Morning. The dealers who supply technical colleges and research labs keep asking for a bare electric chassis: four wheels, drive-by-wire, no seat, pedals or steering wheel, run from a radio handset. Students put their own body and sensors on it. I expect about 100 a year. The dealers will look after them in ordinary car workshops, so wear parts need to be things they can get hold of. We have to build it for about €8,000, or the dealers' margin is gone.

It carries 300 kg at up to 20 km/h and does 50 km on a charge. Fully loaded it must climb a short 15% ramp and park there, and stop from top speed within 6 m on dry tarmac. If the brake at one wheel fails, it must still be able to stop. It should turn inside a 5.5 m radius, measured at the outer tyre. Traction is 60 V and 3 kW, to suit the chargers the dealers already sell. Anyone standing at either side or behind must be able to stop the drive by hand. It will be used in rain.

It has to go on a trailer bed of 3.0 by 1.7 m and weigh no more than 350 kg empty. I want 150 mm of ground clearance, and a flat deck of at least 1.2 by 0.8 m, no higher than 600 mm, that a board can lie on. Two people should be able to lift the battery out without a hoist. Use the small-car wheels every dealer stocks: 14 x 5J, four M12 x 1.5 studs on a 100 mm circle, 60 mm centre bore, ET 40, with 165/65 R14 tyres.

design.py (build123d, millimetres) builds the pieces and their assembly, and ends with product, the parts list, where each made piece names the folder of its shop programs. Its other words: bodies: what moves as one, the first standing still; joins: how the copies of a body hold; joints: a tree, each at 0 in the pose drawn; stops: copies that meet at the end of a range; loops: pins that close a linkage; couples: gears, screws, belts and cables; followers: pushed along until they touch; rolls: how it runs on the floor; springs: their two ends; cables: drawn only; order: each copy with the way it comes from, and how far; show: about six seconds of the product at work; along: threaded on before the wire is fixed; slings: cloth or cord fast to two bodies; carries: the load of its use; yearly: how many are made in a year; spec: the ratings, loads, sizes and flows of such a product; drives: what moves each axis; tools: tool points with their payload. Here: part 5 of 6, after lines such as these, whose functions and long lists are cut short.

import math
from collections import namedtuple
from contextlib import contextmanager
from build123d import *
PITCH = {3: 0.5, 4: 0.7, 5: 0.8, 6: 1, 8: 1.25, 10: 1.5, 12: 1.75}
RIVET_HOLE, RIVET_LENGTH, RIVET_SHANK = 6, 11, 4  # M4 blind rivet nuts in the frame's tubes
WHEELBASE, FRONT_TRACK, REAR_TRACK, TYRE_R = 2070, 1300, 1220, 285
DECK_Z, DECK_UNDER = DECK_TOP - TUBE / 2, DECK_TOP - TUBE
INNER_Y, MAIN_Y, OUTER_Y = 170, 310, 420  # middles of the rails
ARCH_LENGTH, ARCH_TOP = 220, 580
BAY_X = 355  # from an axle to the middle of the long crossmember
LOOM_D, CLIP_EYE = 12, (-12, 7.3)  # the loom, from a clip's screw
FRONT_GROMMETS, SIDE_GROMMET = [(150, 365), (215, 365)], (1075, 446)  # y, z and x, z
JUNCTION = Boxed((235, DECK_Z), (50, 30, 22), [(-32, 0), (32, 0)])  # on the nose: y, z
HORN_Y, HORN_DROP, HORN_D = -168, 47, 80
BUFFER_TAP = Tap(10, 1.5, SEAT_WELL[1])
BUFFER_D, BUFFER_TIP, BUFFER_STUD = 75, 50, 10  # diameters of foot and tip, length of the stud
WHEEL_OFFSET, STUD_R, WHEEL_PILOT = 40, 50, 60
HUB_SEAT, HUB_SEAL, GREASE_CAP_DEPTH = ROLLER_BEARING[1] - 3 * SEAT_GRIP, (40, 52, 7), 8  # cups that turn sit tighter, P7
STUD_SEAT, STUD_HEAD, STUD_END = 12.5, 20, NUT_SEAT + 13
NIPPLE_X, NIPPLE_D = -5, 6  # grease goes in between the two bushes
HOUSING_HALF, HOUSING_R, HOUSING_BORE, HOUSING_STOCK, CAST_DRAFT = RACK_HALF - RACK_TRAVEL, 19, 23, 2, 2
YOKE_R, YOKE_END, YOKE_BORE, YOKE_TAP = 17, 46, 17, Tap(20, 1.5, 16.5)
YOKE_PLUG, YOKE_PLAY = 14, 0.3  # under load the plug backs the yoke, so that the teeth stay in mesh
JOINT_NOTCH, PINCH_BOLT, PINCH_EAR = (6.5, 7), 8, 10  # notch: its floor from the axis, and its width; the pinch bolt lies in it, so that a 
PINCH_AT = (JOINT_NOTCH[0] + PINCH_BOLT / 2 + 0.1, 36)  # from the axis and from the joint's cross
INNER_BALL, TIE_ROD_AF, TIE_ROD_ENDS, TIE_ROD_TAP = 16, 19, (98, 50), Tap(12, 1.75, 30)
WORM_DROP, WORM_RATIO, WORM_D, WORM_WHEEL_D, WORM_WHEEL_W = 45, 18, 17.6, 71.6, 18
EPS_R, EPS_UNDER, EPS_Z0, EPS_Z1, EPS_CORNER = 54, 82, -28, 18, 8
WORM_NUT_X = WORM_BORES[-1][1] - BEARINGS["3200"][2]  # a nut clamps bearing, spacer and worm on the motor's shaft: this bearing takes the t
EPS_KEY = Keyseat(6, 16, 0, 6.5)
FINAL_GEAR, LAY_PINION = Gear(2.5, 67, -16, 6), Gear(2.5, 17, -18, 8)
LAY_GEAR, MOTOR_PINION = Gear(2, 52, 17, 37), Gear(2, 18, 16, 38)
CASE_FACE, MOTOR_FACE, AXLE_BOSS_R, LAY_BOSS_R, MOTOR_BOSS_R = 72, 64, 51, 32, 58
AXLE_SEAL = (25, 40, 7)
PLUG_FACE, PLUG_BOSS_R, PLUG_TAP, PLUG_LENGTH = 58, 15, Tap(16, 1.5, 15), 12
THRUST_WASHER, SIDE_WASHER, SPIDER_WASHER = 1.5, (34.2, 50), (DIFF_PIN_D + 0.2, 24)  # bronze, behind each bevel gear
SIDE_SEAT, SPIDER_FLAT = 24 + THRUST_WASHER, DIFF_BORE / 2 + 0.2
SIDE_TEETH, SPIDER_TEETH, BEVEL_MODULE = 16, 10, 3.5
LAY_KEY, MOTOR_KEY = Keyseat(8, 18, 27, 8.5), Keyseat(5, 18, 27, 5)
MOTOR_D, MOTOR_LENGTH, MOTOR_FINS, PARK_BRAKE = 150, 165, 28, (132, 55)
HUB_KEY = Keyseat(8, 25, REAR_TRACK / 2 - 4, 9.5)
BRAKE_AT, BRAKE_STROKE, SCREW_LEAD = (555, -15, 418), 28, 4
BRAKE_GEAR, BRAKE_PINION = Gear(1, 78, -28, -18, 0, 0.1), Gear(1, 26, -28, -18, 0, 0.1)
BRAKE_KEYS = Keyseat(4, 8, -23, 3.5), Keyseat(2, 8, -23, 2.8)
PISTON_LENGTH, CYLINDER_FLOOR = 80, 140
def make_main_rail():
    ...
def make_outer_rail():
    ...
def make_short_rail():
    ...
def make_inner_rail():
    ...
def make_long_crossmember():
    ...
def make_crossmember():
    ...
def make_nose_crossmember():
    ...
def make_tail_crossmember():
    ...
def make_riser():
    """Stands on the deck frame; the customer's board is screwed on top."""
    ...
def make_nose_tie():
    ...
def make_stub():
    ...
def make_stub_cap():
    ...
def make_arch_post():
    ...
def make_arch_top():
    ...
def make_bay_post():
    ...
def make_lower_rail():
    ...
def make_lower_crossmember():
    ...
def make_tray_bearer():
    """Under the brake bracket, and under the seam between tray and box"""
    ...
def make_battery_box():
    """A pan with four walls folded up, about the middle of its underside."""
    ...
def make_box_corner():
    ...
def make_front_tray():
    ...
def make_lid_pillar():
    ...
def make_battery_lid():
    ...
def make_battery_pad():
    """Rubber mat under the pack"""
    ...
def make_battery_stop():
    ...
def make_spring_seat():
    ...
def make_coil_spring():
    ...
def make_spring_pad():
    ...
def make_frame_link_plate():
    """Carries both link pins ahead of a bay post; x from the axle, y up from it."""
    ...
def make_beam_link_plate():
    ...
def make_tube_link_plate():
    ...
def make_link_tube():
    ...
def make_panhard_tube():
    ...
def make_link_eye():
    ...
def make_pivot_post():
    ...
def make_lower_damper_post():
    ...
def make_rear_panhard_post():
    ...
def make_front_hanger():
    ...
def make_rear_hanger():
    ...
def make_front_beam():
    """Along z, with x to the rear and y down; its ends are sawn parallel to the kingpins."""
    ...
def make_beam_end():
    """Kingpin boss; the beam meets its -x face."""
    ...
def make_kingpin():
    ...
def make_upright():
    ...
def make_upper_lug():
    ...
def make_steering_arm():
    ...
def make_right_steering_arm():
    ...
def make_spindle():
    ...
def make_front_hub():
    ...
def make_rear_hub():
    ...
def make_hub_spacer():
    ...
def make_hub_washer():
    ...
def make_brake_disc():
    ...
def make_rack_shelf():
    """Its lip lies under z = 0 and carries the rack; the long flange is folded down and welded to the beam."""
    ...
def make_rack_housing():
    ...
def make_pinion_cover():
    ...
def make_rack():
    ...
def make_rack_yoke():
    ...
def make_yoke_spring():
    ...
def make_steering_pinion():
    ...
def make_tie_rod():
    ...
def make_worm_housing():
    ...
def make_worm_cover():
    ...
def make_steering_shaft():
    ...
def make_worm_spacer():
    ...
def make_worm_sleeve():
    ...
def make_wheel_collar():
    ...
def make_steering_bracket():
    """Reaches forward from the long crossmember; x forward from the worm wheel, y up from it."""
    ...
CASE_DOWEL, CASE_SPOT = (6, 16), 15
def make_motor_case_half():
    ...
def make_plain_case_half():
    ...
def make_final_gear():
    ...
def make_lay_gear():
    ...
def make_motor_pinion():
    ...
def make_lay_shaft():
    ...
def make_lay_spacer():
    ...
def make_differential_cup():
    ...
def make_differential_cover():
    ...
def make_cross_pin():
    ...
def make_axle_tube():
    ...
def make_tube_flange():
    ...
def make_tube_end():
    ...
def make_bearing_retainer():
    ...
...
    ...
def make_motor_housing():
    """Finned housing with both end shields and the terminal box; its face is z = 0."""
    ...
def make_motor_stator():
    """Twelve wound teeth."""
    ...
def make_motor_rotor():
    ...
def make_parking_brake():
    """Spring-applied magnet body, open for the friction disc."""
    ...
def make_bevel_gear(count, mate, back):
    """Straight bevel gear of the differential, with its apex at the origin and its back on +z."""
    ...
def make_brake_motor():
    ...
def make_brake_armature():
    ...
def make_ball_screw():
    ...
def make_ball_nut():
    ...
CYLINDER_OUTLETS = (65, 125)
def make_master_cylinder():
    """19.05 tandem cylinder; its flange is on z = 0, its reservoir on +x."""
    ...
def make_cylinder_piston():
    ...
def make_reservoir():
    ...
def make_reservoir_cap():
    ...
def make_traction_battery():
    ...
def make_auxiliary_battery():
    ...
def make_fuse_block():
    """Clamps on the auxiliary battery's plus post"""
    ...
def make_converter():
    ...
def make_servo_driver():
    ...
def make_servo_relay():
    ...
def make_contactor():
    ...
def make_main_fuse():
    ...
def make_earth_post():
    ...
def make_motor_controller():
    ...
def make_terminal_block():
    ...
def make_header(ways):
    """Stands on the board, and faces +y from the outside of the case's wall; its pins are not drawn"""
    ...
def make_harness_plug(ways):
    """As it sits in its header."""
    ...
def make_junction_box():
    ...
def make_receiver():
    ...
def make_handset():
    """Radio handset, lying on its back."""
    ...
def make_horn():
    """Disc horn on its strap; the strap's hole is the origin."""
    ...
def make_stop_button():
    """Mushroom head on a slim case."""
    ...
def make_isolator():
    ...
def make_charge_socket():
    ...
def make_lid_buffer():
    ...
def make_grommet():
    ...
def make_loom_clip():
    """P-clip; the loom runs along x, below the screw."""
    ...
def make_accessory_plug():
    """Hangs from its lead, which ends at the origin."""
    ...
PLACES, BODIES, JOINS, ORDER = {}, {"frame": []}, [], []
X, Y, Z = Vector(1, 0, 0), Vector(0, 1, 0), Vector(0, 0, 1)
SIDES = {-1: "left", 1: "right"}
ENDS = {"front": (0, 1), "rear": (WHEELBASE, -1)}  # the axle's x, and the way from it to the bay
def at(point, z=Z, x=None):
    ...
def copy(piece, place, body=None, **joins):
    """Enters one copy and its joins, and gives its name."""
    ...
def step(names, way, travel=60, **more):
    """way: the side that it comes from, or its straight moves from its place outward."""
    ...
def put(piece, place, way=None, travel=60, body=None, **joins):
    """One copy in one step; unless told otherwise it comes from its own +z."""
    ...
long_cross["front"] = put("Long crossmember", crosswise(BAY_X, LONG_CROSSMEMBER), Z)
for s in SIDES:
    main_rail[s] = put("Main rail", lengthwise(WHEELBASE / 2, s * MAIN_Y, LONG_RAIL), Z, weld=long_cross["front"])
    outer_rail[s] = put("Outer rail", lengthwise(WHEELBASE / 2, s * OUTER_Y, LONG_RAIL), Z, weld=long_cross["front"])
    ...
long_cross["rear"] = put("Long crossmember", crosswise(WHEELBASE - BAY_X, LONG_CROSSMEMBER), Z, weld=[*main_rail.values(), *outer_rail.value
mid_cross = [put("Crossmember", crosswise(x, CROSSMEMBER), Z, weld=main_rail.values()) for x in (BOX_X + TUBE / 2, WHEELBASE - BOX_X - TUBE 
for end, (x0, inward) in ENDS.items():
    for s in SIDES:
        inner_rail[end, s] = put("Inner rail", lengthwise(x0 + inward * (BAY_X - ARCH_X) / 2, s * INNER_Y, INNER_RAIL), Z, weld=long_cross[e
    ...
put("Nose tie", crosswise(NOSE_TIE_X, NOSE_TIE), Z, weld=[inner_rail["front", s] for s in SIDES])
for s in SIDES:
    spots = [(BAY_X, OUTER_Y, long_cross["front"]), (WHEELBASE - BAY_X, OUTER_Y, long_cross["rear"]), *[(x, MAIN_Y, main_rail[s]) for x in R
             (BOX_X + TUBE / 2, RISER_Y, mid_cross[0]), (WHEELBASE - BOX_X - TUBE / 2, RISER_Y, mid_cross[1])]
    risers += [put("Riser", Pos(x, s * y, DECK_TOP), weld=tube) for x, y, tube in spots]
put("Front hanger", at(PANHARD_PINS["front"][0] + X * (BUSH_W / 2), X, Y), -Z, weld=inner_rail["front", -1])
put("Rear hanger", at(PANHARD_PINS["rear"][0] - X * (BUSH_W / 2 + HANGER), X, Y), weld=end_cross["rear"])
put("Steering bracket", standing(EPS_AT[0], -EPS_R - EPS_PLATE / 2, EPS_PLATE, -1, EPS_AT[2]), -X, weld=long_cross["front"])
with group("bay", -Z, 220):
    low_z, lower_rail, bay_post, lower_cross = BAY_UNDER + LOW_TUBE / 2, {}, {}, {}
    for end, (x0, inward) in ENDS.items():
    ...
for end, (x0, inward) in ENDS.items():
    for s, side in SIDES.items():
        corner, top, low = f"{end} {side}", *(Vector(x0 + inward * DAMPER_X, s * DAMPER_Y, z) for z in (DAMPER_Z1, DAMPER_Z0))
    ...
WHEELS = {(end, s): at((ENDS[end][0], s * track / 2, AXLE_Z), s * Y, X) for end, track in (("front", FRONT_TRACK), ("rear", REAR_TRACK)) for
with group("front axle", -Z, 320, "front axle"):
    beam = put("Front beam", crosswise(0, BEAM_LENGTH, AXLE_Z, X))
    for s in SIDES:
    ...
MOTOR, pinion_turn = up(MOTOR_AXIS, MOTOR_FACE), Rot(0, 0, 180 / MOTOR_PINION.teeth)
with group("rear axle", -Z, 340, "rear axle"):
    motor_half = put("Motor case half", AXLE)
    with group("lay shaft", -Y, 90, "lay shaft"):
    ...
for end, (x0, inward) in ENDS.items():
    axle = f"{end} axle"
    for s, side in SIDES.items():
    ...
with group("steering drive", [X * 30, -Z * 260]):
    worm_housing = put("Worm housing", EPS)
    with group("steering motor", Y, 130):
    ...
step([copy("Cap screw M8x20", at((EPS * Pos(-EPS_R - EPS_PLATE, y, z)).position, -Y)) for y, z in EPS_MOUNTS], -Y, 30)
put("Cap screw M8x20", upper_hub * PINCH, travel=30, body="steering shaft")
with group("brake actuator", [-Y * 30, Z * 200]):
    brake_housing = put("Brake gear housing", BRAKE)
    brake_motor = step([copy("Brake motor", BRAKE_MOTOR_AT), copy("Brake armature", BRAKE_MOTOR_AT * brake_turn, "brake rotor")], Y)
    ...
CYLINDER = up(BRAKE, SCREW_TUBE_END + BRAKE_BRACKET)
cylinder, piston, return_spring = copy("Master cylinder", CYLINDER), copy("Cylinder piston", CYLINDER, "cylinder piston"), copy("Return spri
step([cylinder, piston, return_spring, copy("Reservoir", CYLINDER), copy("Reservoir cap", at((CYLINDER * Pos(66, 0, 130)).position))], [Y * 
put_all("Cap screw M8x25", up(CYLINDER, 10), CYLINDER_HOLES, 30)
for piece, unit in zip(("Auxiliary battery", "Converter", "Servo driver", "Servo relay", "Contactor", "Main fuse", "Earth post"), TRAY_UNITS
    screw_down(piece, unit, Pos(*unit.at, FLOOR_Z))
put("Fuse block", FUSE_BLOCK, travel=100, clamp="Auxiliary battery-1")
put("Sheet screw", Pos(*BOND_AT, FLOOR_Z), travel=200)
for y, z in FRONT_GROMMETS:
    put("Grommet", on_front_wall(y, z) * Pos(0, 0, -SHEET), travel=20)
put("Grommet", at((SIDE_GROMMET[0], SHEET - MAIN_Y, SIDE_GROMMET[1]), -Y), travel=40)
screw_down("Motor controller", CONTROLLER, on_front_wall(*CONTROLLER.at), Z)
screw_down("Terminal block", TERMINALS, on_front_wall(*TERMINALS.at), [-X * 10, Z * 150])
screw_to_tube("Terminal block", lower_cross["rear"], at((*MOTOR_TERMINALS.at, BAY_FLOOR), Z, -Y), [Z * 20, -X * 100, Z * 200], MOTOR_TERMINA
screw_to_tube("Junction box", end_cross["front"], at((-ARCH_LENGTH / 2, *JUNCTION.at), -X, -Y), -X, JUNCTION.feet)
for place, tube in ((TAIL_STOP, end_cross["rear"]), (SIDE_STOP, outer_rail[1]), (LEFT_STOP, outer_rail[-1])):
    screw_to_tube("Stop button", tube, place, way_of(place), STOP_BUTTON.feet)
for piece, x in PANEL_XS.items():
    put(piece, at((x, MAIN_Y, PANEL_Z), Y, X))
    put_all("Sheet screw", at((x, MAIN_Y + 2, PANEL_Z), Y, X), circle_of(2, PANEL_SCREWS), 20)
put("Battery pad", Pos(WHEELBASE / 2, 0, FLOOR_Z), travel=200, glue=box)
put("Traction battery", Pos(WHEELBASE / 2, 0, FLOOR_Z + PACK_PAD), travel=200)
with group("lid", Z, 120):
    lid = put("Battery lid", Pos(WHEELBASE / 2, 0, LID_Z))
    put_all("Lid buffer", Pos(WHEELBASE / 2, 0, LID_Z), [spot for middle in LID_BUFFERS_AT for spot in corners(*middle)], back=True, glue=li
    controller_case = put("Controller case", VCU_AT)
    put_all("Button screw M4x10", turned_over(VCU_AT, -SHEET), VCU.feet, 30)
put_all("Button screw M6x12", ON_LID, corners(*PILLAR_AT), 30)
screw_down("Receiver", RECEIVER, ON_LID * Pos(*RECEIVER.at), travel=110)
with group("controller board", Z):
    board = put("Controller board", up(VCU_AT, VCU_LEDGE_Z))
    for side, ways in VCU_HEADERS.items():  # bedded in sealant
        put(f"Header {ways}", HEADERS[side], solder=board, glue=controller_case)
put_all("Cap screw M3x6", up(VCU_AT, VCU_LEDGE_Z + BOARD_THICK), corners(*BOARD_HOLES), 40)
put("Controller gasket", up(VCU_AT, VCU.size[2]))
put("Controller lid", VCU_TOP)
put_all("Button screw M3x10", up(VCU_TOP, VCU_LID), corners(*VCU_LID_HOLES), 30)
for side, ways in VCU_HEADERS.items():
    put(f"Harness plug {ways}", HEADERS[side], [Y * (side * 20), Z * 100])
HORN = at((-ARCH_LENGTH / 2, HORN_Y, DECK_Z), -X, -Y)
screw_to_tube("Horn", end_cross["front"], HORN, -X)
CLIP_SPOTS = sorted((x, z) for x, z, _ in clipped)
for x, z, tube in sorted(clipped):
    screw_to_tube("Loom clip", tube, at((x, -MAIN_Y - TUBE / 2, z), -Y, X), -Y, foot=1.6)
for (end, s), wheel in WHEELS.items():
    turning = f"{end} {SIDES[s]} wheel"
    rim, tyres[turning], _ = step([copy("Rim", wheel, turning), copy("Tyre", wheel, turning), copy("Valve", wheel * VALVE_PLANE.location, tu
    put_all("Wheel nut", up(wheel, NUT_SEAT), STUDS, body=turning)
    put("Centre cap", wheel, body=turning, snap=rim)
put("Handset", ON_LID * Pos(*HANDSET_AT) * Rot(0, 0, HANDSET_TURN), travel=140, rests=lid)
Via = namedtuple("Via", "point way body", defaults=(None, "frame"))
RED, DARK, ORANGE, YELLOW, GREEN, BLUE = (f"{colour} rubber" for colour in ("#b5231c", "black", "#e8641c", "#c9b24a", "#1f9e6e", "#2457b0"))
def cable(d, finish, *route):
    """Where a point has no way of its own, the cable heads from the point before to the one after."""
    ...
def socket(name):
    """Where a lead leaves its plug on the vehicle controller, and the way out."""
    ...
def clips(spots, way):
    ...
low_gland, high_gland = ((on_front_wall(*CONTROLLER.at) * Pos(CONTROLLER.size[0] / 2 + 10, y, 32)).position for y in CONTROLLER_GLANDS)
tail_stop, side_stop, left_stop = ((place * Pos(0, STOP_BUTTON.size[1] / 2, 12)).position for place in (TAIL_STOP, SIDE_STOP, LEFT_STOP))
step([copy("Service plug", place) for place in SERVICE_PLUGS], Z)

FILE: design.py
cable(4, DARK, Via(tail_stop - Y * 14, -Z), Via((2184, -28, 452), -X * 0.5 - Y), Via((2160, -84, 468), -X * 0.3 - Y), *[Via((x, 10 - INNER_Y, DECK_UNDER - 3), -X) for x in (2080, 1820)],
      Via((1746, -230, 462), -Y), Via((1746, -338, 450), -Y),  # under the rear loom
      *[Via((x, -OUTER_Y, DECK_UNDER - 3), -X) for x in (1660, 1550)], Via((1470, -430, 466), -X), Via(left_stop + X * 10, Z))
cable(7, DARK, socket("parking brake"), Via((1160, -165, 470), X + Z - Y * 0.5), Via((1250, -185, 566), X), Via((1340, -150, 450), X - Z), Via((1715, 120, 400), X + Y * 0.5),
      Via((1850, 240, 385), X, "rear axle"), Via((MOTOR * Pos(0, PARK_BRAKE[0] / 2, MOTOR_LENGTH + 20)).position, -Z, "rear axle"))
cable(6, DARK, Via(high_gland - Z * 7, -Y), Via((815, -70, 524), X - Y * 0.3), Via((1000, -190, 450), X), Via((1150, -235, 452), X + Z * 0.3), Via((1250, -215, 562), X), Via((1350, -170, 440), X - Z),
      Via((1715, 80, 410), X + Y * 0.5), Via((MOTOR * Pos(28, 84, 104)).position, X, "rear axle"))

# ---- Looms along the left rails, and the leads at the nose
NOSE_X = -ARCH_LENGTH / 2 - 16
junction = Vector(NOSE_X + 5, *JUNCTION.at)
PLUGS = [Vector(NOSE_X - 4, y, 478) for y in (-46, 160, 400)] + [Vector(WHEELBASE + 128, -220, 480)]
SPARE_PLUG = Vector(NOSE_X + 2, -206, 520)  # lies above the horn
cable(LOOM_D, DARK, socket("front loom"), Via((SIDE_GROMMET[0] - 6.3, -MAIN_Y, SIDE_GROMMET[1]), -Y), Via((1025, -352, 430), -X - Z * 0.3), Via((800, -338, 408), -X), Via((640, -338, 468), Z * 0.4 - X),
      *clips(CLIP_SPOTS[3:4], -X), Via((BAY_X, -338, 464), -X), *clips(CLIP_SPOTS[2:0:-1], -X), Via((56, -338, 554), Z * 0.3 - X), *clips(CLIP_SPOTS[:1], -X), Via((-122, -338, 512), -Z - X * 0.6),
      Via((NOSE_X - 30, -284, 478), Y + Z * 0.1), Via((NOSE_X - 20, -212, 540), Z * 0.8 + Y), Via((NOSE_X, -110, 555), Y), Via((NOSE_X, 0, 552), Y), Via((NOSE_X, 110, 500), Y - Z * 0.4),
      Via((NOSE_X, 190, 522), Y + Z * 0.4), Via(junction + Z * 15, Y - Z))
cable(LOOM_D, DARK, socket("rear loom"), Via((SIDE_GROMMET[0] + 6.3, -MAIN_Y, SIDE_GROMMET[1]), -Y), Via((1125, -352, 430), X - Z * 0.3), Via((1270, -340, 428), X + Z * 0.2), Via((1420, -338, 476), X + Z * 0.2),
      *clips(CLIP_SPOTS[4:5], X), Via((WHEELBASE - BAY_X, -338, 464), X), *clips(CLIP_SPOTS[5:7], X), Via((WHEELBASE - 56, -338, 554), X + Z * 0.3), *clips(CLIP_SPOTS[7:], X),
      Via((2176, -352, 504), -Z - Y * 0.2), Via((2132, -380, 460), -X - Y * 0.3), Via((2090, -392, 506), Z), Via((2140, -376, 556), X + Y * 0.3), Via((2198, -300, 548), Y + X * 0.2), Via(PLUGS[3], -Z))
cable(6, DARK, Via(junction + Z * 15 - Y * 12, Z - Y), Via((NOSE_X - 8, 60, 520), -Y), Via((NOSE_X - 10, -20, 530), -Y), Via(PLUGS[0], -Z))
cable(4, YELLOW, Via(junction + Z * 15 - Y * 20, Z - Y * 0.5), Via((NOSE_X, 184, 526), -Y), Via(PLUGS[1], -Z))
cable(6, DARK, Via(junction + Z * 15 + Y * 16, Z + Y), Via((NOSE_X - 22, 380, 535), Y), Via((NOSE_X - 24, 446, 492), -Z), Via((NOSE_X - 24, 404, 440), -Y), Via((NOSE_X - 16, 362, 486), Z),
      Via((NOSE_X - 6, 382, 514), Y), Via(PLUGS[2], -Z))
cable(6, DARK, Via(junction + Z * 15 + Y * 8, Z - Y * 0.4), Via((NOSE_X + 12, 40, 548), -Y), Via((NOSE_X + 12, -90, 540), -Y), Via((NOSE_X + 4, -190, 548), Z * 0.2 - Y), Via((NOSE_X + 2, -290, 586), -Y),
      Via((NOSE_X - 10, -322, 552), -Z), Via((NOSE_X - 6, -276, 520), Y), Via(SPARE_PLUG, Y))
cable(6, DARK, Via(junction - Z * 15, -Z - Y), Via((NOSE_X + 8, 60, 462), -Y), Via((NOSE_X + 26, -90, 445), -Y), Via((HORN * Pos(-24, -HORN_DROP - 8, -10)).position, -Y))
step([copy("Accessory plug", Pos(plug)) for plug in PLUGS], -Z)
put("Accessory plug", at(SPARE_PLUG, -Y, X), -X)

# ---- Brake hoses, which stand among the cables; their bore and the pistons that the fluid moves are not drawn
front_outlet, rear_outlet = ((CYLINDER * Pos(-24, 0, z)).position for z in CYLINDER_OUTLETS)
for s, side in SIDES.items():
    front_port, rear_port = ((WHEELS[end, s] * Pos(CALIPER_PORT)).position for end in ENDS)
    across = [Via((312, 120, 345), -Y), Via((306, -120, 360), -Y)] if s < 0 else []
    # From its tie on the short rail a front hose hangs free, with slack for full lock while the axle droops or rolls
    slack_loop = [Via((140, s * 380, 280), -Z - X * 0.3, "front axle"), Via((105, s * 430, 230), s * Y - X * 0.3, "front axle")]
    cable(7, DARK, Via(front_outlet, -X - Z * 0.4), Via((380, 186 + 5 * s, 376), -X), *across, Via((245, s * 250, 448), s * Y), Via((215, s * 350, 455), s * Y - Z * 0.5),
          *slack_loop, Via(front_port, s * Y, f"{side} knuckle"))
    across = [Via((1330, 240, 337), -Y), Via((1340, -220, 337), -Y)] if s < 0 else []
    cable(7, DARK, Via(rear_outlet, X + Y - Z * 0.4), Via((760, 318, 341 + 4 * s), X), Via((1270, 318, 341 + 4 * s), X), *across, Via((1690, s * 345, 340), X), Via((1960, s * 400, 375), X, "rear axle"),
          Via((2140, s * 450, 320), X + s * Y - Z * 0.6, "rear axle"), Via(rear_port, s * Y, "rear axle"))


def copies(piece, shape):
    return [shape.moved(place) for place in PLACES[piece]]


if __name__ == "__main__":
    assembly = Compound(children=[
        *copies("Long crossmember", make_long_crossmember()),  # Long crossmember
        *copies("Main rail", make_main_rail()),  # Main rail
        *copies("Outer rail", make_outer_rail()),  # Outer rail
        *copies("Riser", make_riser()),  # Riser
        *copies("Stub", make_stub()),  # Stub
        *copies("Stub cap", make_stub_cap()),  # Stub cap
        *copies("Crossmember", make_crossmember()),  # Crossmember
        *copies("Nose crossmember", make_nose_crossmember()),  # Nose crossmember
        *copies("Tail crossmember", make_tail_crossmember()),  # Tail crossmember
        *copies("Inner rail", make_inner_rail()),  # Inner rail
        *copies("Short rail", make_short_rail()),  # Short rail
        *copies("Arch post", make_arch_post()),  # Arch post
        *copies("Arch top", make_arch_top()),  # Arch top
        *copies("Nose tie", make_nose_tie()),  # Nose tie
        *copies("Lower crossmember", make_lower_crossmember()),  # Lower crossmember
        *copies("Tray bearer", make_tray_bearer()),  # Tray bearer
        *copies("Lower rail", make_lower_rail()),  # Lower rail
        *copies("Bay post", make_bay_post()),  # Bay post
        *copies("Frame link plate", make_frame_link_plate()),  # Frame link plate
        *copies("Front hanger", make_front_hanger()),  # Front hanger
        *copies("Rear hanger", make_rear_hanger()),  # Rear hanger
        *copies("Steering bracket", make_steering_bracket()),  # Steering bracket
        *copies("Brake bracket", make_brake_bracket()),  # Brake bracket
        *copies("Brake gusset", make_brake_gusset()),  # Brake gusset
        *copies("Lid pillar", make_lid_pillar()),  # Lid pillar
        *copies("Battery stop", make_battery_stop()),  # Battery stop
        *copies("Battery box", make_battery_box()),  # Battery box
        *copies("Box corner", make_box_corner()),  # Box corner
        *copies("Front tray", make_front_tray()),  # Front tray
        *copies("Battery lid", make_battery_lid()),  # Battery lid
        *copies("Battery pad", make_battery_pad()),  # Battery pad
        *copies("Spring pad", make_spring_pad()),  # Spring pad
        *copies("Upper spring seat", make_spring_seat()),  # Upper spring seat
        *copies("Lower spring seat", make_spring_seat()),  # Lower spring seat
        *copies("Damper post", make_pivot_post()),  # Damper post
        *copies("Front Panhard post", make_pivot_post()),  # Front Panhard post
        *copies("Lower damper post", make_lower_damper_post()),  # Lower damper post
        *copies("Coil spring", make_coil_spring()),  # Coil spring
        *copies("Yoke spring", make_yoke_spring()),  # Yoke spring
        *copies("Beam link plate", make_beam_link_plate()),  # Beam link plate
        *copies("Tube link plate", make_tube_link_plate()),  # Tube link plate
        *copies("Link tube", make_link_tube()),  # Link tube
        *copies("Panhard tube", make_panhard_tube()),  # Panhard tube
        *copies("Link eye", make_link_eye()),  # Link eye
        *copies("Rear Panhard post", make_rear_panhard_post()),  # Rear Panhard post
        *copies("Rack shelf", make_rack_shelf()),  # Rack shelf
        *copies("Front beam", make_front_beam()),  # Front beam
        *copies("Beam end", make_beam_end()),  # Beam end
        *copies("Upright", make_upright()),  # Upright
        *copies("Upper lug", make_upper_lug()),  # Upper lug
        *copies("Steering arm", make_steering_arm()),  # Steering arm
        *copies("Right steering arm", make_right_steering_arm()),  # Right steering arm
        *copies("Axle tube", make_axle_tube()),  # Axle tube
        *copies("Tube flange", make_tube_flange()),  # Tube flange
        *copies("Tube end", make_tube_end()),  # Tube end
        *copies("Bearing retainer", make_bearing_retainer()),  # Bearing retainer
        *copies("Kingpin bush", make_kingpin_bush()),  # Kingpin bush
        *copies("Rack bush", make_rack_bush()),  # Rack bush
        *copies("Spindle", make_spindle()),  # Spindle
        *copies("Half shaft", make_half_shaft()),  # Half shaft
        *copies("Kingpin", make_kingpin()),  # Kingpin
        *copies("Rack", make_rack()),  # Rack
        *copies("Steering shaft", make_steering_shaft()),  # Steering shaft
        *copies("Cross pin", make_cross_pin()),  # Cross pin
        *copies("Push rod", make_push_rod()),  # Push rod
        *copies("Differential cup", make_differential_cup()),  # Differential cup
        *copies("Differential cover", make_differential_cover()),  # Differential cover
        *copies("Lay spacer", make_lay_spacer()),  # Lay spacer
        *copies("Worm spacer", make_worm_spacer()),  # Worm spacer
        *copies("Worm sleeve", make_worm_sleeve()),  # Worm sleeve
        *copies("Wheel collar", make_wheel_collar()),  # Wheel collar
        *copies("Front hub", make_front_hub()),  # Front hub
        *copies("Rear hub", make_rear_hub()),  # Rear hub
        *copies("Tie rod", make_tie_rod()),  # Tie rod
        *copies("Hub washer", make_hub_washer()),  # Hub washer
        *copies("Hub spacer", make_hub_spacer()),  # Hub spacer
        *copies("Axle spacer", make_axle_spacer()),  # Axle spacer
        *copies("Steering pinion", make_steering_pinion()),  # Steering pinion
        *copies("Final gear", make_final_gear()),  # Final gear
        *copies("Lay gear", make_lay_gear()),  # Lay gear
        *copies("Lay shaft", make_lay_shaft()),  # Lay shaft
        *copies("Motor pinion", make_motor_pinion()),  # Motor pinion
        *copies("Brake gear", make_brake_gear()),  # Brake gear
        *copies("Brake pinion", make_brake_pinion()),  # Brake pinion
        *copies("Brake disc", make_brake_disc()),  # Brake disc
        *copies("Rack housing", make_rack_housing()),  # Rack housing
        *copies("Motor case half", make_motor_case_half()),  # Motor case half
        *copies("Plain case half", make_plain_case_half()),  # Plain case half
        *copies("Worm housing", make_worm_housing()),  # Worm housing
        *copies("Worm cover", make_worm_cover()),  # Worm cover
        *copies("Controller case", make_controller_case()),  # Controller case
        *copies("Brake gear housing", make_brake_gear_housing()),  # Brake gear housing
        *copies("Brake gear cover", make_brake_gear_cover()),  # Brake gear cover
        *copies("Screw tube", make_screw_tube()),  # Screw tube
        *copies("Pinion cover", make_pinion_cover()),  # Pinion cover
        *copies("Controller lid", make_controller_lid()),  # Controller lid
        *copies("Controller gasket", make_controller_gasket()),  # Controller gasket
        *copies("Rack yoke", make_rack_yoke()),  # Rack yoke
        *copies("Controller board", make_controller_board()),  # Controller board
        *copies("Cap screw M3x6", make_cap_screw(3, 6)),  # Cap screw M3x6
        *copies("Cap screw M4x10", make_cap_screw(4, 10)),  # Cap screw M4x10
        *copies("Cap screw M4x18", make_cap_screw(4, 18)),  # Cap screw M4x18
        *copies("Cap screw M5x5", make_cap_screw(5, 5)),  # Cap screw M5x5
        *copies("Cap screw M5x20", make_cap_screw(5, 20)),  # Cap screw M5x20
        *copies("Cap screw M5x100", make_cap_screw(5, 100)),  # Cap screw M5x100
        *copies("Cap screw M6x16", make_cap_screw(6, 16)),  # Cap screw M6x16
        *copies("Cap screw M8x20", make_cap_screw(8, 20)),  # Cap screw M8x20
        *copies("Cap screw M8x22", make_cap_screw(8, 22)),  # Cap screw M8x22
        *copies("Cap screw M8x25", make_cap_screw(8, 25)),  # Cap screw M8x25
        *copies("Cap screw M8x35", make_cap_screw(8, 35)),  # Cap screw M8x35
        *copies("Cap screw M8x40", make_cap_screw(8, 40)),  # Cap screw M8x40
        *copies("Button screw M3x10", make_button_screw(3, 10)),  # Button screw M3x10
        *copies("Button screw M4x10", make_button_screw(4, 10)),  # Button screw M4x10
        *copies("Button screw M4x14", make_button_screw(4, 14)),  # Button screw M4x14
        *copies("Button screw M6x12", make_button_screw(6, 12)),  # Button screw M6x12
        *copies("Bolt M8x16", make_hex_bolt(8, 16)),  # Bolt M8x16
        *copies("Bolt M12x50", make_hex_bolt(12, 50)),  # Bolt M12x50
        *copies("Bolt M12x60", make_hex_bolt(12, 60)),  # Bolt M12x60
        *copies("Sheet screw", make_sheet_screw()),  # Sheet screw
        *copies("Lock nut M8", make_lock_nut(8)),  # Lock nut M8
        *copies("Lock nut M12", make_lock_nut(12)),  # Lock nut M12
        *copies("Lock nut M16", make_lock_nut(16)),  # Lock nut M16
        *copies("Rivet nut M4", make_rivet_nut()),  # Rivet nut M4
        *copies("Jam nut M12", make_jam_nut()),  # Jam nut M12
        *copies("Washer M6 large", ring(6.4, 18, 0, 1.6)),  # Washer M6 large
        *copies("Dowel 6x16", make_dowel(*CASE_DOWEL)),  # Dowel 6x16
        *copies("Dowel 4x12", make_dowel(*BRAKE_DOWEL)),  # Dowel 4x12
        *copies("Key 5x5x18", make_key(MOTOR_KEY)),  # Key 5x5x18
        *copies("Key 8x7x18", make_key(LAY_KEY)),  # Key 8x7x18
        *copies("Key 8x7x25", make_key(HUB_KEY)),  # Key 8x7x25
        *copies("Key 6x6x16", make_key(EPS_KEY)),  # Key 6x6x16
        *copies("Circlip 12", make_circlip()),  # Circlip 12
        *copies("Key 4x4x8", make_key(BRAKE_KEYS[0])),  # Key 4x4x8
        *copies("Key 2x2x8", make_key(BRAKE_KEYS[1])),  # Key 2x2x8
        *copies("Bearing 608 inner", make_bearing_ring("608", outer=False)),  # Bearing 608 inner
        *copies("Bearing 608 outer", make_bearing_ring("608", outer=True)),  # Bearing 608 outer
        *copies("Bearing 3000 inner", make_bearing_ring("3000", outer=False)),  # Bearing 3000 inner
        *copies("Bearing 3000 outer", make_bearing_ring("3000", outer=True)),  # Bearing 3000 outer
        *copies("Bearing 6002 inner", make_bearing_ring("6002", outer=False)),  # Bearing 6002 inner
        *copies("Bearing 6002 outer", make_bearing_ring("6002", outer=True)),  # Bearing 6002 outer
        *copies("Bearing 6003 inner", make_bearing_ring("6003", outer=False)),  # Bearing 6003 inner
        *copies("Bearing 6003 outer", make_bearing_ring("6003", outer=True)),  # Bearing 6003 outer
        *copies("Bearing 6204 inner", make_bearing_ring("6204", outer=False)),  # Bearing 6204 inner
        *copies("Bearing 6204 outer", make_bearing_ring("6204", outer=True)),  # Bearing 6204 outer
        *copies("Bearing 6206 inner", make_bearing_ring("6206", outer=False)),  # Bearing 6206 inner
        *copies("Bearing 6206 outer", make_bearing_ring("6206", outer=True)),  # Bearing 6206 outer
        *copies("Bearing 30205 inner", make_roller_ring(cup=False)),  # Bearing 30205 inner
        *copies("Bearing 30205 outer", make_roller_ring(cup=True)),  # Bearing 30205 outer
        *copies("Bearing 6007 inner", make_bearing_ring("6007", outer=False)),  # Bearing 6007 inner
        *copies("Bearing 6007 outer", make_bearing_ring("6007", outer=True)),  # Bearing 6007 outer
        *copies("Bearing 3001 inner", make_bearing_ring("3001", outer=False)),  # Bearing 3001 inner
        *copies("Bearing 3001 outer", make_bearing_ring("3001", outer=True)),  # Bearing 3001 outer
        *copies("Bearing 3200 inner", make_bearing_ring("3200", outer=False)),  # Bearing 3200 inner
        *copies("Bearing 3200 outer", make_bearing_ring("3200", outer=True)),  # Bearing 3200 outer

        *copies("Shaft seal", make_shaft_seal(*AXLE_SEAL)),  # Shaft seal
        *copies("Hub seal", make_shaft_seal(*HUB_SEAL)),  # Hub seal
        *copies("Grease cap", make_grease_cap()),  # Grease cap
        *copies("Nose cap", make_nose_cap()),  # Nose cap
        *copies("Screw plug M20", make_screw_plug(YOKE_TAP.d, YOKE_PLUG, 4)),  # Screw plug M20
        *copies("Drain plug", make_screw_plug(PLUG_TAP.d, PLUG_LENGTH, 3)),  # Drain plug
        *copies("Breather plug", make_breather_plug()),  # Breather plug
        *copies("Grease nipple", make_grease_nipple()),  # Grease nipple
        *copies("Rim", make_rim()),  # Rim
        *copies("Tyre", make_tyre()),  # Tyre
        *copies("Valve", make_valve()),  # Valve
        *copies("Centre cap", make_centre_cap()),  # Centre cap
        *copies("Wheel stud", make_wheel_stud()),  # Wheel stud
        *copies("Wheel nut", make_wheel_nut()),  # Wheel nut
        *copies("Brake caliper", make_brake_caliper()),  # Brake caliper
        *copies("Right brake caliper", make_right_brake_caliper()),  # Right brake caliper
        *copies("Bush ring", make_bush_ring()),  # Bush ring
        *copies("Bush ball", make_bush_ball()),  # Bush ball
        *copies("Damper tube", make_damper_tube()),  # Damper tube
        *copies("Damper rod", make_damper_rod()),  # Damper rod
        *copies("Damper ball", make_bush_ball()),  # Damper ball
        *copies("Bump stop", make_buffer()),  # Bump stop
        *copies("Inner joint socket", make_inner_joint_socket()),  # Inner joint socket
        *copies("Inner joint stud", make_inner_joint_stud()),  # Inner joint stud
        *copies("Rod end housing", make_rod_end_housing()),  # Rod end housing
        *copies("Rod end ball", make_rod_end_ball()),  # Rod end ball
        *copies("Rack boot", make_rack_boot()),  # Rack boot
        *copies("Boot clip", ring(2 * HOUSING_R + 3.3, 2 * HOUSING_R + 4.9, 0, 7)),  # Boot clip
        *copies("Joint hub", make_joint_hub()),  # Joint hub
        *copies("Joint cross", make_joint_cross()),  # Joint cross
        *copies("Slip shaft", make_slip_shaft()),  # Slip shaft
        *copies("Shaft sleeve", make_shaft_sleeve()),  # Shaft sleeve
        *copies("Steering motor", make_steering_motor()),  # Steering motor
        *copies("Steering armature", make_steering_armature()),  # Steering armature
        *copies("Worm", make_worm()),  # Worm
        *copies("Worm wheel", make_worm_wheel()),  # Worm wheel
        *copies("Angle sensor", make_angle_sensor()),  # Angle sensor
        *copies("Angle sensor ring", ring(17.06, 26.2, 0, 10)),  # Angle sensor ring
        *copies("Motor housing", make_motor_housing()),  # Motor housing
        *copies("Motor stator", make_motor_stator()),  # Motor stator
        *copies("Motor rotor", make_motor_rotor()),  # Motor rotor
        *copies("Hall sensor board", ring(40, 76, 0, 1.6)),  # Hall sensor board
        *copies("Motor bearing", ring(20.04, 47, 0, 14, 0.5)),  # Motor bearing
        *copies("Parking brake", make_parking_brake()),  # Parking brake
        *copies("Parking brake disc", ring(20, 106, 0, 13.7)),  # Parking brake disc
        *copies("Side gear", make_bevel_gear(SIDE_TEETH, SPIDER_TEETH, (17, 31.3))),  # Side gear
        *copies("Spider gear", make_bevel_gear(SPIDER_TEETH, SIDE_TEETH, (11, SPIDER_FLAT - THRUST_WASHER - 0.1))),  # Spider gear
        *copies("Side gear washer", ring(*SIDE_WASHER, 0, THRUST_WASHER)),  # Side gear washer
        *copies("Spider washer", ring(*SPIDER_WASHER, 0, THRUST_WASHER)),  # Spider washer
        *copies("Brake motor", make_brake_motor()),  # Brake motor
        *copies("Brake armature", make_brake_armature()),  # Brake armature
        *copies("Ball screw", make_ball_screw()),  # Ball screw
        *copies("Ball nut", make_ball_nut()),  # Ball nut
        *copies("Master cylinder", make_master_cylinder()),  # Master cylinder
        *copies("Cylinder piston", make_cylinder_piston()),  # Cylinder piston
        *copies("Return spring", ring(14, 17, 0, CYLINDER_FLOOR - PISTON_LENGTH)),  # Return spring
        *copies("Reservoir", make_reservoir()),  # Reservoir
        *copies("Reservoir cap", make_reservoir_cap()),  # Reservoir cap
        *copies("Traction battery", make_traction_battery()),  # Traction battery
        *copies("Auxiliary battery", make_auxiliary_battery()),  # Auxiliary battery
        *copies("Fuse block", make_fuse_block()),  # Fuse block
        *copies("Converter", make_converter()),  # Converter
        *copies("Servo driver", make_servo_driver()),  # Servo driver
        *copies("Servo relay", make_servo_relay()),  # Servo relay
        *copies("Contactor", make_contactor()),  # Contactor
        *copies("Main fuse", make_main_fuse()),  # Main fuse
        *copies("Earth post", make_earth_post()),  # Earth post
        *copies("Motor controller", make_motor_controller()),  # Motor controller
        *copies("Terminal block", make_terminal_block()),  # Terminal block
        *copies("Junction box", make_junction_box()),  # Junction box
        *copies("Header 12", make_header(12)),  # Header 12
        *copies("Harness plug 12", make_harness_plug(12)),  # Harness plug 12
        *copies("Header 8", make_header(8)),  # Header 8
        *copies("Harness plug 8", make_harness_plug(8)),  # Harness plug 8
        *copies("Receiver", make_receiver()),  # Receiver
        *copies("Handset", make_handset()),  # Handset
        *copies("Horn", make_horn()),  # Horn
        *copies("Stop button", make_stop_button()),  # Stop button
        *copies("Isolator", make_isolator()),  # Isolator
        *copies("Charge socket", make_charge_socket()),  # Charge socket
        *copies("Lid buffer", make_lid_buffer()),  # Lid buffer
        *copies("Grommet", make_grommet()),  # Grommet
        *copies("Loom clip", make_loom_clip()),  # Loom clip
        *copies("Accessory plug", make_accessory_plug()),  # Accessory plug
        *copies("Service plug", make_accessory_plug()),  # Service plug
    ])


# ======================================================================== The product
def made(folder, material, finish, **more):
    return {"folder": folder, "material": material, "finish": finish, **more}


def bought(name, finish=None, grams=None, material=None, **more):
    return {key: value for key, value in {"bought": name, "finish": finish, "grams": grams, "material": material, **more}.items() if value}


def female(d, z0, z1, spot=(0, 0), pitch=None):
    return {"male": False, "d": d, "pitch": pitch or PITCH[d], "from": [*spot, z0], "to": [*spot, z1]}


def male(d, z0, z1, pitch=None):
    return {**female(d, z0, z1, pitch=pitch), "male": True}


MILD, STRONG, SHEET_STEEL, C45 = "mild steel S235", "structural steel S355", "steel DC01", "steel C45"
ALLOY, CASE_STEEL, ALUMINIUM, CAST_ALLOY = "alloy steel 42CrMo4", "case-hardening steel 16MnCr5", "aluminium 6061-T6", "aluminium A356"
WHITE, BLACK, YELLOW_ZINC = "#f1f3f4 paint", "#1e1f21 paint", "#b9a35a paint"
WHEEL = "alloy wheel 14 x 5J, 4 x 100, ET 40, with tubeless tyre 165/65 R14 and valve"
BUSH = "sealed spherical bearing bush 12 x 32 x 32"
DAMPER = "telescopic hydraulic damper, 95 stroke, with spherical eyes 12"
INNER_JOINT, ROD_END = "axial ball joint M12", "sealed rod end M12 with spacer sleeves"
BOOT = "steering rack bellows 38 x 12 with clip"
COLUMN = "telescopic steering shaft with two universal joints, pinch-bolt hubs 17 mm double-D"
STEERING_MOTOR = "permanent-magnet DC motor 12 V 300 W, 2.6 N m at 1100 rpm, 4.2 N m peak, 10 mm shaft with flat and M8 end"
WORM_SET = "worm gearbox set 18:1, module 2, centres 45, nylon rim on a steel hub"
SENSOR = "absolute steering angle sensor 5 V, ring type"
TRACTION_MOTOR = "brushless motor 60 V 3 kW, 13 N m at 2200 rpm, 38 N m peak, with shaft seal, Hall sensors and 12 V 40 W spring-applied brake 40 N m"
PUMP_MOTOR = "DC motor 12 V 120 W with encoder, 0.28 N m at 4100 rpm, 0.65 N m peak"
BALL_SCREW = "ball screw 16 x 4 with nut, ends machined"
MASTER_CYLINDER = "tandem brake master cylinder 19.05 with return springs and reservoir"
CONNECTOR = "sealed keyed connector, {} ways of 13 A, IP67: right-angle board header and latching plug"

# At the axes: motor torque x ratio x efficiency.
DRIVE_RATIO = FINAL_GEAR.teeth / LAY_PINION.teeth * LAY_GEAR.teeth / MOTOR_PINION.teeth
BRAKE_GAIN = BRAKE_GEAR.teeth / BRAKE_PINION.teeth * 2000 * math.pi / SCREW_LEAD * 0.85  # N for each N m
DRIVES = [
    {"joint": "drive", "by": motor[1:3], "rated": round(13 * DRIVE_RATIO * 0.95), "peak": round(38 * DRIVE_RATIO * 0.95), "speed": 1120, "brake": True},
    {"joint": "steering", "by": steering_motor, "rated": round(2.6 * WORM_RATIO * 0.75), "peak": round(4.2 * WORM_RATIO * 0.75), "speed": 360},
    {"joint": "brake", "by": brake_motor, "rated": round(0.28 * BRAKE_GAIN), "peak": round(0.65 * BRAKE_GAIN), "speed": 90},
]
PAYLOAD = 300

product = {
    "name": "Drive-by-wire skateboard chassis",
    "yearly": 100,
    "pieces": {
        "Long crossmember": made("long_crossmember", MILD, WHITE),
        "Main rail": made("main_rail", MILD, WHITE),
        "Outer rail": made("outer_rail", MILD, WHITE),
        "Riser": made("riser", MILD, WHITE),
        "Stub": made("stub", MILD, WHITE),
        "Stub cap": made("stub_cap", SHEET_STEEL, WHITE),
        "Crossmember": made("crossmember", MILD, WHITE),
        "Nose crossmember": made("nose_crossmember", MILD, WHITE),
        "Tail crossmember": made("tail_crossmember", MILD, WHITE),
        "Inner rail": made("inner_rail", MILD, WHITE),
        "Short rail": made("short_rail", MILD, WHITE),
        "Arch post": made("arch_post", MILD, WHITE),
        "Arch top": made("arch_top", MILD, WHITE),
        "Nose tie": made("nose_tie", MILD, WHITE),
        "Lower crossmember": made("lower_crossmember", MILD, WHITE),
        "Tray bearer": made("tray_bearer", MILD, WHITE),
        "Lower rail": made("lower_rail", MILD, WHITE),
        "Bay post": made("bay_post", MILD, WHITE),
        "Frame link plate": made("frame_link_plate", MILD, WHITE),
        "Front hanger": made("front_hanger", MILD, WHITE),
        "Rear hanger": made("rear_hanger", MILD, WHITE),
        "Steering bracket": made("steering_bracket", MILD, WHITE),
        "Brake bracket": made("brake_bracket", MILD, WHITE),
        "Brake gusset": made("brake_gusset", MILD, WHITE),
        "Lid pillar": made("lid_pillar", MILD, WHITE),
        "Battery stop": made("battery_stop", MILD, WHITE),
        "Battery box": made("battery_box", SHEET_STEEL, WHITE),
        "Box corner": made("box_corner", MILD, WHITE),
        "Front tray": made("front_tray", SHEET_STEEL, WHITE),
        "Battery lid": made("battery_lid", SHEET_STEEL, "#b9b7aa paint"),
        "Battery pad": made("battery_pad", "rubber EPDM", "black rubber"),
        "Spring pad": made("spring_pad", "rubber EPDM", "black rubber"),
        "Upper spring seat": made("spring_seat", MILD, WHITE),
        "Lower spring seat": made("spring_seat", MILD, BLACK),
        "Damper post": made("pivot_post", MILD, WHITE),
        "Front Panhard post": made("pivot_post", MILD, BLACK),
        "Lower damper post": made("lower_damper_post", MILD, BLACK),
        "Coil spring": made("coil_spring", "spring steel", BLACK),
        "Yoke spring": made("yoke_spring", "spring steel", "blackened steel"),
        "Beam link plate": made("beam_link_plate", MILD, BLACK),
        "Tube link plate": made("tube_link_plate", MILD, BLACK),
        "Link tube": made("link_tube", MILD, BLACK),
        "Panhard tube": made("panhard_tube", MILD, BLACK),
        "Link eye": made("link_eye", MILD, BLACK),
        "Rear Panhard post": made("rear_panhard_post", MILD, BLACK),
        "Rack shelf": made("rack_shelf", MILD, BLACK),
        "Front beam": made("front_beam", STRONG, BLACK),
        "Beam end": made("beam_end", STRONG, BLACK),
        "Upright": made("upright", STRONG, BLACK),
        "Upper lug": made("upper_lug", STRONG, BLACK),
        "Steering arm": made("steering_arm", STRONG, BLACK),
        "Right steering arm": made("right_steering_arm", STRONG, BLACK),
        "Axle tube": made("axle_tube", STRONG, BLACK),
        "Tube flange": made("tube_flange", STRONG, BLACK),
        "Tube end": made("tube_end", STRONG, BLACK),
        "Bearing retainer": made("bearing_retainer", STRONG, BLACK),
        "Kingpin bush": bought("flanged wrapped bronze bush 20 x 23 x 21.5, flange 30, with grease pockets", "bronze", 23, "phosphor bronze"),
        "Rack bush": bought("solid bronze bush 22 x 26 x 20", "bronze", 27, "phosphor bronze"),
        "Spindle": made("spindle", ALLOY, BLACK),
        "Half shaft": made("half_shaft", ALLOY, "blackened steel"),
        "Kingpin": made("kingpin", C45, "steel"),
        "Rack": made("rack", C45, "steel"),
        "Steering shaft": made("steering_shaft", C45, "steel"),
        "Cross pin": made("cross_pin", C45, "steel"),
        "Push rod": made("push_rod", C45, "steel"),
        "Differential cup": made("differential_cup", C45, "steel"),
        "Differential cover": made("differential_cover", C45, "steel"),
        "Lay spacer": made("lay_spacer", C45, "steel"),
        "Worm spacer": made("worm_spacer", C45, "steel"),
        "Worm sleeve": made("worm_sleeve", C45, "steel"),
        "Wheel collar": made("wheel_collar", C45, "steel"),
        "Front hub": made("front_hub", C45, "blackened steel"),
        "Rear hub": made("rear_hub", C45, "blackened steel"),
        "Tie rod": made("tie_rod", C45, "blackened steel"),
        "Hub washer": made("hub_washer", C45, "blackened steel"),
        "Hub spacer": made("hub_spacer", C45, "blackened steel"),
        "Axle spacer": made("axle_spacer", C45, "blackened steel"),
        "Steering pinion": made("steering_pinion", CASE_STEEL, "steel"),
        "Final gear": made("final_gear", CASE_STEEL, "steel"),
        "Lay gear": made("lay_gear", CASE_STEEL, "steel"),
        "Lay shaft": made("lay_shaft", CASE_STEEL, "steel"),
        "Motor pinion": made("motor_pinion", CASE_STEEL, "steel"),
        "Brake gear": made("brake_gear", CASE_STEEL, "steel"),
        "Brake pinion": made("brake_pinion", CASE_STEEL, "steel"),
        "Brake disc": made("brake_disc", "stainless steel 420", "stainless steel"),
        "Rack housing": made("rack_housing", CAST_ALLOY, "aluminium"),
        "Motor case half": made("motor_case_half", CAST_ALLOY, BLACK),
        "Plain case half": made("plain_case_half", CAST_ALLOY, BLACK),
        "Worm housing": made("worm_housing", ALUMINIUM, "aluminium"),
        "Worm cover": made("worm_cover", ALUMINIUM, "aluminium"),
        "Controller case": made("controller_case", ALUMINIUM, "aluminium"),
        "Brake gear housing": made("brake_gear_housing", ALUMINIUM, BLACK),
        "Brake gear cover": made("brake_gear_cover", ALUMINIUM, BLACK),
        "Screw tube": made("screw_tube", ALUMINIUM, BLACK),
        "Pinion cover": made("pinion_cover", "aluminium 5052-H32", "aluminium"),
        "Controller lid": made("controller_lid", "aluminium 5052-H32", "aluminium"),
        "Controller gasket": made("controller_gasket", "rubber EPDM", "black rubber"),
        "Rack yoke": made("rack_yoke", "acetal (POM)", "white plastic"),
        "Controller board": made("controller_board", "FR4", "green plastic"),
        "Cap screw M3x6": bought("ISO4762 M3x6"),
        "Cap screw M4x10": bought("ISO4762 M4x10"),
        "Cap screw M4x18": bought("ISO4762 M4x18"),
        "Cap screw M5x5": bought("ISO4762 M5x5"),
        "Cap screw M5x20": bought("ISO4762 M5x20"),
        "Cap screw M5x100": bought("ISO4762 M5x100"),
        "Cap screw M6x16": bought("ISO4762 M6x16"),
        "Cap screw M8x20": bought("ISO4762 M8x20"),
        "Cap screw M8x22": bought("ISO4762 M8x22"),
        "Cap screw M8x25": bought("ISO4762 M8x25"),
        "Cap screw M8x35": bought("ISO4762 M8x35"),
        "Cap screw M8x40": bought("ISO4762 M8x40"),
        "Button screw M3x10": bought("ISO7380 M3x10"),
        "Button screw M4x10": bought("ISO7380 M4x10"),
        "Button screw M4x14": bought("ISO7380 M4x14"),
        "Button screw M6x12": bought("ISO7380 M6x12"),
        "Bolt M8x16": bought("ISO4017 M8x16"),
        "Bolt M12x50": bought("ISO4017 M12x50", YELLOW_ZINC),
        "Bolt M12x60": bought("ISO4017 M12x60", YELLOW_ZINC),
        "Sheet screw": bought("TAPPING 4.2x9.5"),
        "Lock nut M8": bought("ISO7040 M8"),
        "Lock nut M12": bought("ISO7040 M12"),
        "Lock nut M16": bought("ISO10511 M16x1.5"),
        "Rivet nut M4": bought("knurled steel blind rivet nut M4, flush head", "zinc steel", 1.3, threads=[female(4, -RIVET_LENGTH, -RIVET_SHANK)]),
        "Jam nut M12": bought("ISO4035 M12"),
        "Washer M6 large": bought("large washer DIN 9021 6.4", "zinc steel", 3),
        "Circlip 12": bought("circlip DIN 471 12 x 1", "steel", 0.5, "spring steel"),
        "Dowel 6x16": bought("ISO2338 6x16"),
        "Dowel 4x12": bought("ISO2338 4x12"),
        "Key 5x5x18": bought("parallel key DIN 6885 A 5x5x18", "steel", 3),
        "Key 8x7x18": bought("parallel key DIN 6885 A 8x7x18", "steel", 7),
        "Key 8x7x25": bought("parallel key DIN 6885 A 8x7x25", "steel", 10),
        "Key 6x6x16": bought("parallel key DIN 6885 A 6x6x16", "steel", 4),
        "Key 4x4x8": bought("parallel key DIN 6885 A 4x4x8", "steel", 1),
        "Key 2x2x8": bought("parallel key DIN 6885 A 2x2x8", "steel", 0.3),
        "Bearing 608 inner": bought("BEARING 608"),
        "Bearing 608 outer": bought("BEARING 608"),
        "Bearing 3000 inner": bought("double-row angular contact ball bearing 3000-2RS, 10 x 26 x 12", "steel", 9),
        "Bearing 3000 outer": bought("double-row angular contact ball bearing 3000-2RS, 10 x 26 x 12", "steel", 17),
        "Bearing 6002 inner": bought("BEARING 6002"),
        "Bearing 6002 outer": bought("BEARING 6002"),
        "Bearing 6003 inner": bought("BEARING 6003"),
        "Bearing 6003 outer": bought("BEARING 6003"),
        "Bearing 6204 inner": bought("BEARING 6204"),
        "Bearing 6204 outer": bought("BEARING 6204"),
        "Bearing 6206 inner": bought("sealed ball bearing 6206-2RS, 30 x 62 x 16", "steel", 70),
        "Bearing 6206 outer": bought("sealed ball bearing 6206-2RS, 30 x 62 x 16", "steel", 130),
        "Bearing 30205 inner": bought("taper roller bearing 30205, 25 x 52 x 16.25", "steel", 100),
        "Bearing 30205 outer": bought("taper roller bearing 30205, 25 x 52 x 16.25", "steel", 50),
        "Bearing 6007 inner": bought("ball bearing 6007, 35 x 62 x 14", "steel", 55),
        "Bearing 6007 outer": bought("ball bearing 6007, 35 x 62 x 14", "steel", 95),
        "Bearing 3001 inner": bought("double-row angular contact ball bearing 3001-2RS, 12 x 28 x 12", "steel", 10),
        "Bearing 3001 outer": bought("double-row angular contact ball bearing 3001-2RS, 12 x 28 x 12", "steel", 19),
        "Bearing 3200 inner": bought("double-row angular contact ball bearing 3200-2RS, 10 x 30 x 14", "steel", 18),
        "Bearing 3200 outer": bought("double-row angular contact ball bearing 3200-2RS, 10 x 30 x 14", "steel", 33),
        "Shaft seal": bought("radial shaft seal 25 x 40 x 7 NBR", "black rubber", 9, "rubber NBR"),
        "Hub seal": bought("radial shaft seal 40 x 52 x 7 NBR", "black rubber", 11, "rubber NBR"),
        "Grease cap": bought("hub grease cap 52", "zinc steel", 45),
        "Nose cap": bought("press-in sealing cap 20 x 6", "zinc steel", 5),
        "Screw plug M20": bought("screw plug DIN 908 M20x1.5", "zinc steel", 43, threads=[male(20, 0, -YOKE_PLUG, 1.5)]),
        "Drain plug": bought("screw plug DIN 908 M16x1.5 with captive NBR seal", "zinc steel", 24, threads=[male(16, 0, -PLUG_LENGTH, 1.5)]),
        "Breather plug": bought("breather plug M16x1.5 with captive NBR seal", "zinc steel", 35, threads=[male(16, 0, -PLUG_LENGTH, 1.5)]),
        "Grease nipple": bought("grease nipple DIN 71412 A M6", "zinc steel", 3, threads=[male(NIPPLE_D, 0, -5.5)]),
        "Rim": bought(WHEEL, "aluminium", 6000, "aluminium A356", inside="black paint"),
        "Tyre": bought(WHEEL, "#333333 rubber", 6400, "rubber NR"),
        "Valve": bought(WHEEL, "black rubber", 10, "rubber EPDM"),
        "Centre cap": bought("wheel centre cap 60", "#3a1518 plastic", 15, "ABS"),
        "Wheel stud": bought("knurled wheel stud M12x1.5 x 36, head 20", "zinc steel", 40, threads=[male(12, WHEEL_OFFSET, STUD_END, 1.5)]),
        "Wheel nut": bought("closed wheel nut M12x1.5, 60 degree seat", "chrome", 32, threads=[female(12, -2, 17, pitch=1.5)]),
        "Brake caliper": bought("two-piston hydraulic brake caliper 32 mm with pads, left hand", BLACK, 900, "aluminium A356"),
        "Right brake caliper": bought("two-piston hydraulic brake caliper 32 mm with pads, right hand", BLACK, 900, "aluminium A356"),
        "Bush ring": bought(BUSH, "steel", 35),
        "Bush ball": bought(BUSH, "steel", 55),
        "Damper tube": bought(DAMPER, BLACK, 620),
        "Damper rod": bought(DAMPER, "chrome", 240),
        "Damper ball": bought(DAMPER, "steel", 55),
        "Bump stop": bought("solid rubber bump stop 75 x 145, 70 Shore A, with M10 stud", "black rubber", 560, "rubber NR", threads=[male(BUFFER_TAP.d, 0, -BUFFER_STUD)]),
        "Inner joint socket": bought(INNER_JOINT, "blackened steel", 90, threads=[male(12, 0, -16)]),
        "Inner joint stud": bought(INNER_JOINT, "steel", 120, threads=[male(12, TIE_ROD_ENDS[0] - 10, TIE_ROD_ENDS[0] + 24)]),
        "Rod end housing": bought(ROD_END, "blackened steel", 85, threads=[{"male": True, "d": 12, "pitch": 1.75, "from": [34, 0, 0], "to": [TIE_ROD_ENDS[1] + 24, 0, 0]}]),
        "Rod end ball": bought(ROD_END, "steel", 55),
        "Rack boot": bought(BOOT, "black rubber", 95, "rubber CR"),
        "Boot clip": bought(BOOT, "stainless steel", 6),
        "Joint hub": bought(COLUMN, YELLOW_ZINC, 120, threads=[{**female(PINCH_BOLT, 0, 0), "from": [PINCH_AT[0], -1, PINCH_AT[1]], "to": [PINCH_AT[0], -PINCH_EAR, PINCH_AT[1]]}]),
        "Joint cross": bought(COLUMN, "steel", 35),
        "Slip shaft": bought(COLUMN, "blackened steel", 270),
        "Shaft sleeve": bought(COLUMN, "blackened steel", 260),
        "Steering motor": bought(STEERING_MOTOR, "#3a3a3c paint", 1150),
        "Steering armature": bought(STEERING_MOTOR, "copper", 700, threads=[male(8, WORM_NUT_X + 1 - EPS_R, 1 - 2 * EPS_R)]),
        "Worm": bought(WORM_SET, "steel", 58),
        "Worm wheel": bought(WORM_SET, "#e8e0c8 plastic", 260, "PA6"),
        "Angle sensor": bought(SENSOR, "black plastic", 35, "PBT-GF30"),
        "Angle sensor ring": bought(SENSOR, "white plastic", 8, "PBT-GF30"),
        "Motor housing": bought(TRACTION_MOTOR, "#3a3a3c paint", 2900, "aluminium A380"),
        "Motor stator": bought(TRACTION_MOTOR, "copper", 4900),
        "Motor rotor": bought(TRACTION_MOTOR, "steel", 2700, threads=[female(6, MOTOR_PINION.z0 - MOTOR_FACE + 0.5, MOTOR_PINION.z0 - MOTOR_FACE + 18.5)]),
        "Hall sensor board": bought(TRACTION_MOTOR, "green plastic", 12, "FR4"),
        "Motor bearing": bought(TRACTION_MOTOR, "steel", 105),
        "Parking brake": bought(TRACTION_MOTOR, "zinc steel", 3600),
        "Parking brake disc": bought(TRACTION_MOTOR, "#4a4038 plastic", 280),
        "Side gear": bought("forged differential side gear, 16 teeth, module 3.5, spline DIN 5480 N 24 x 1 x 22", "steel", 170),
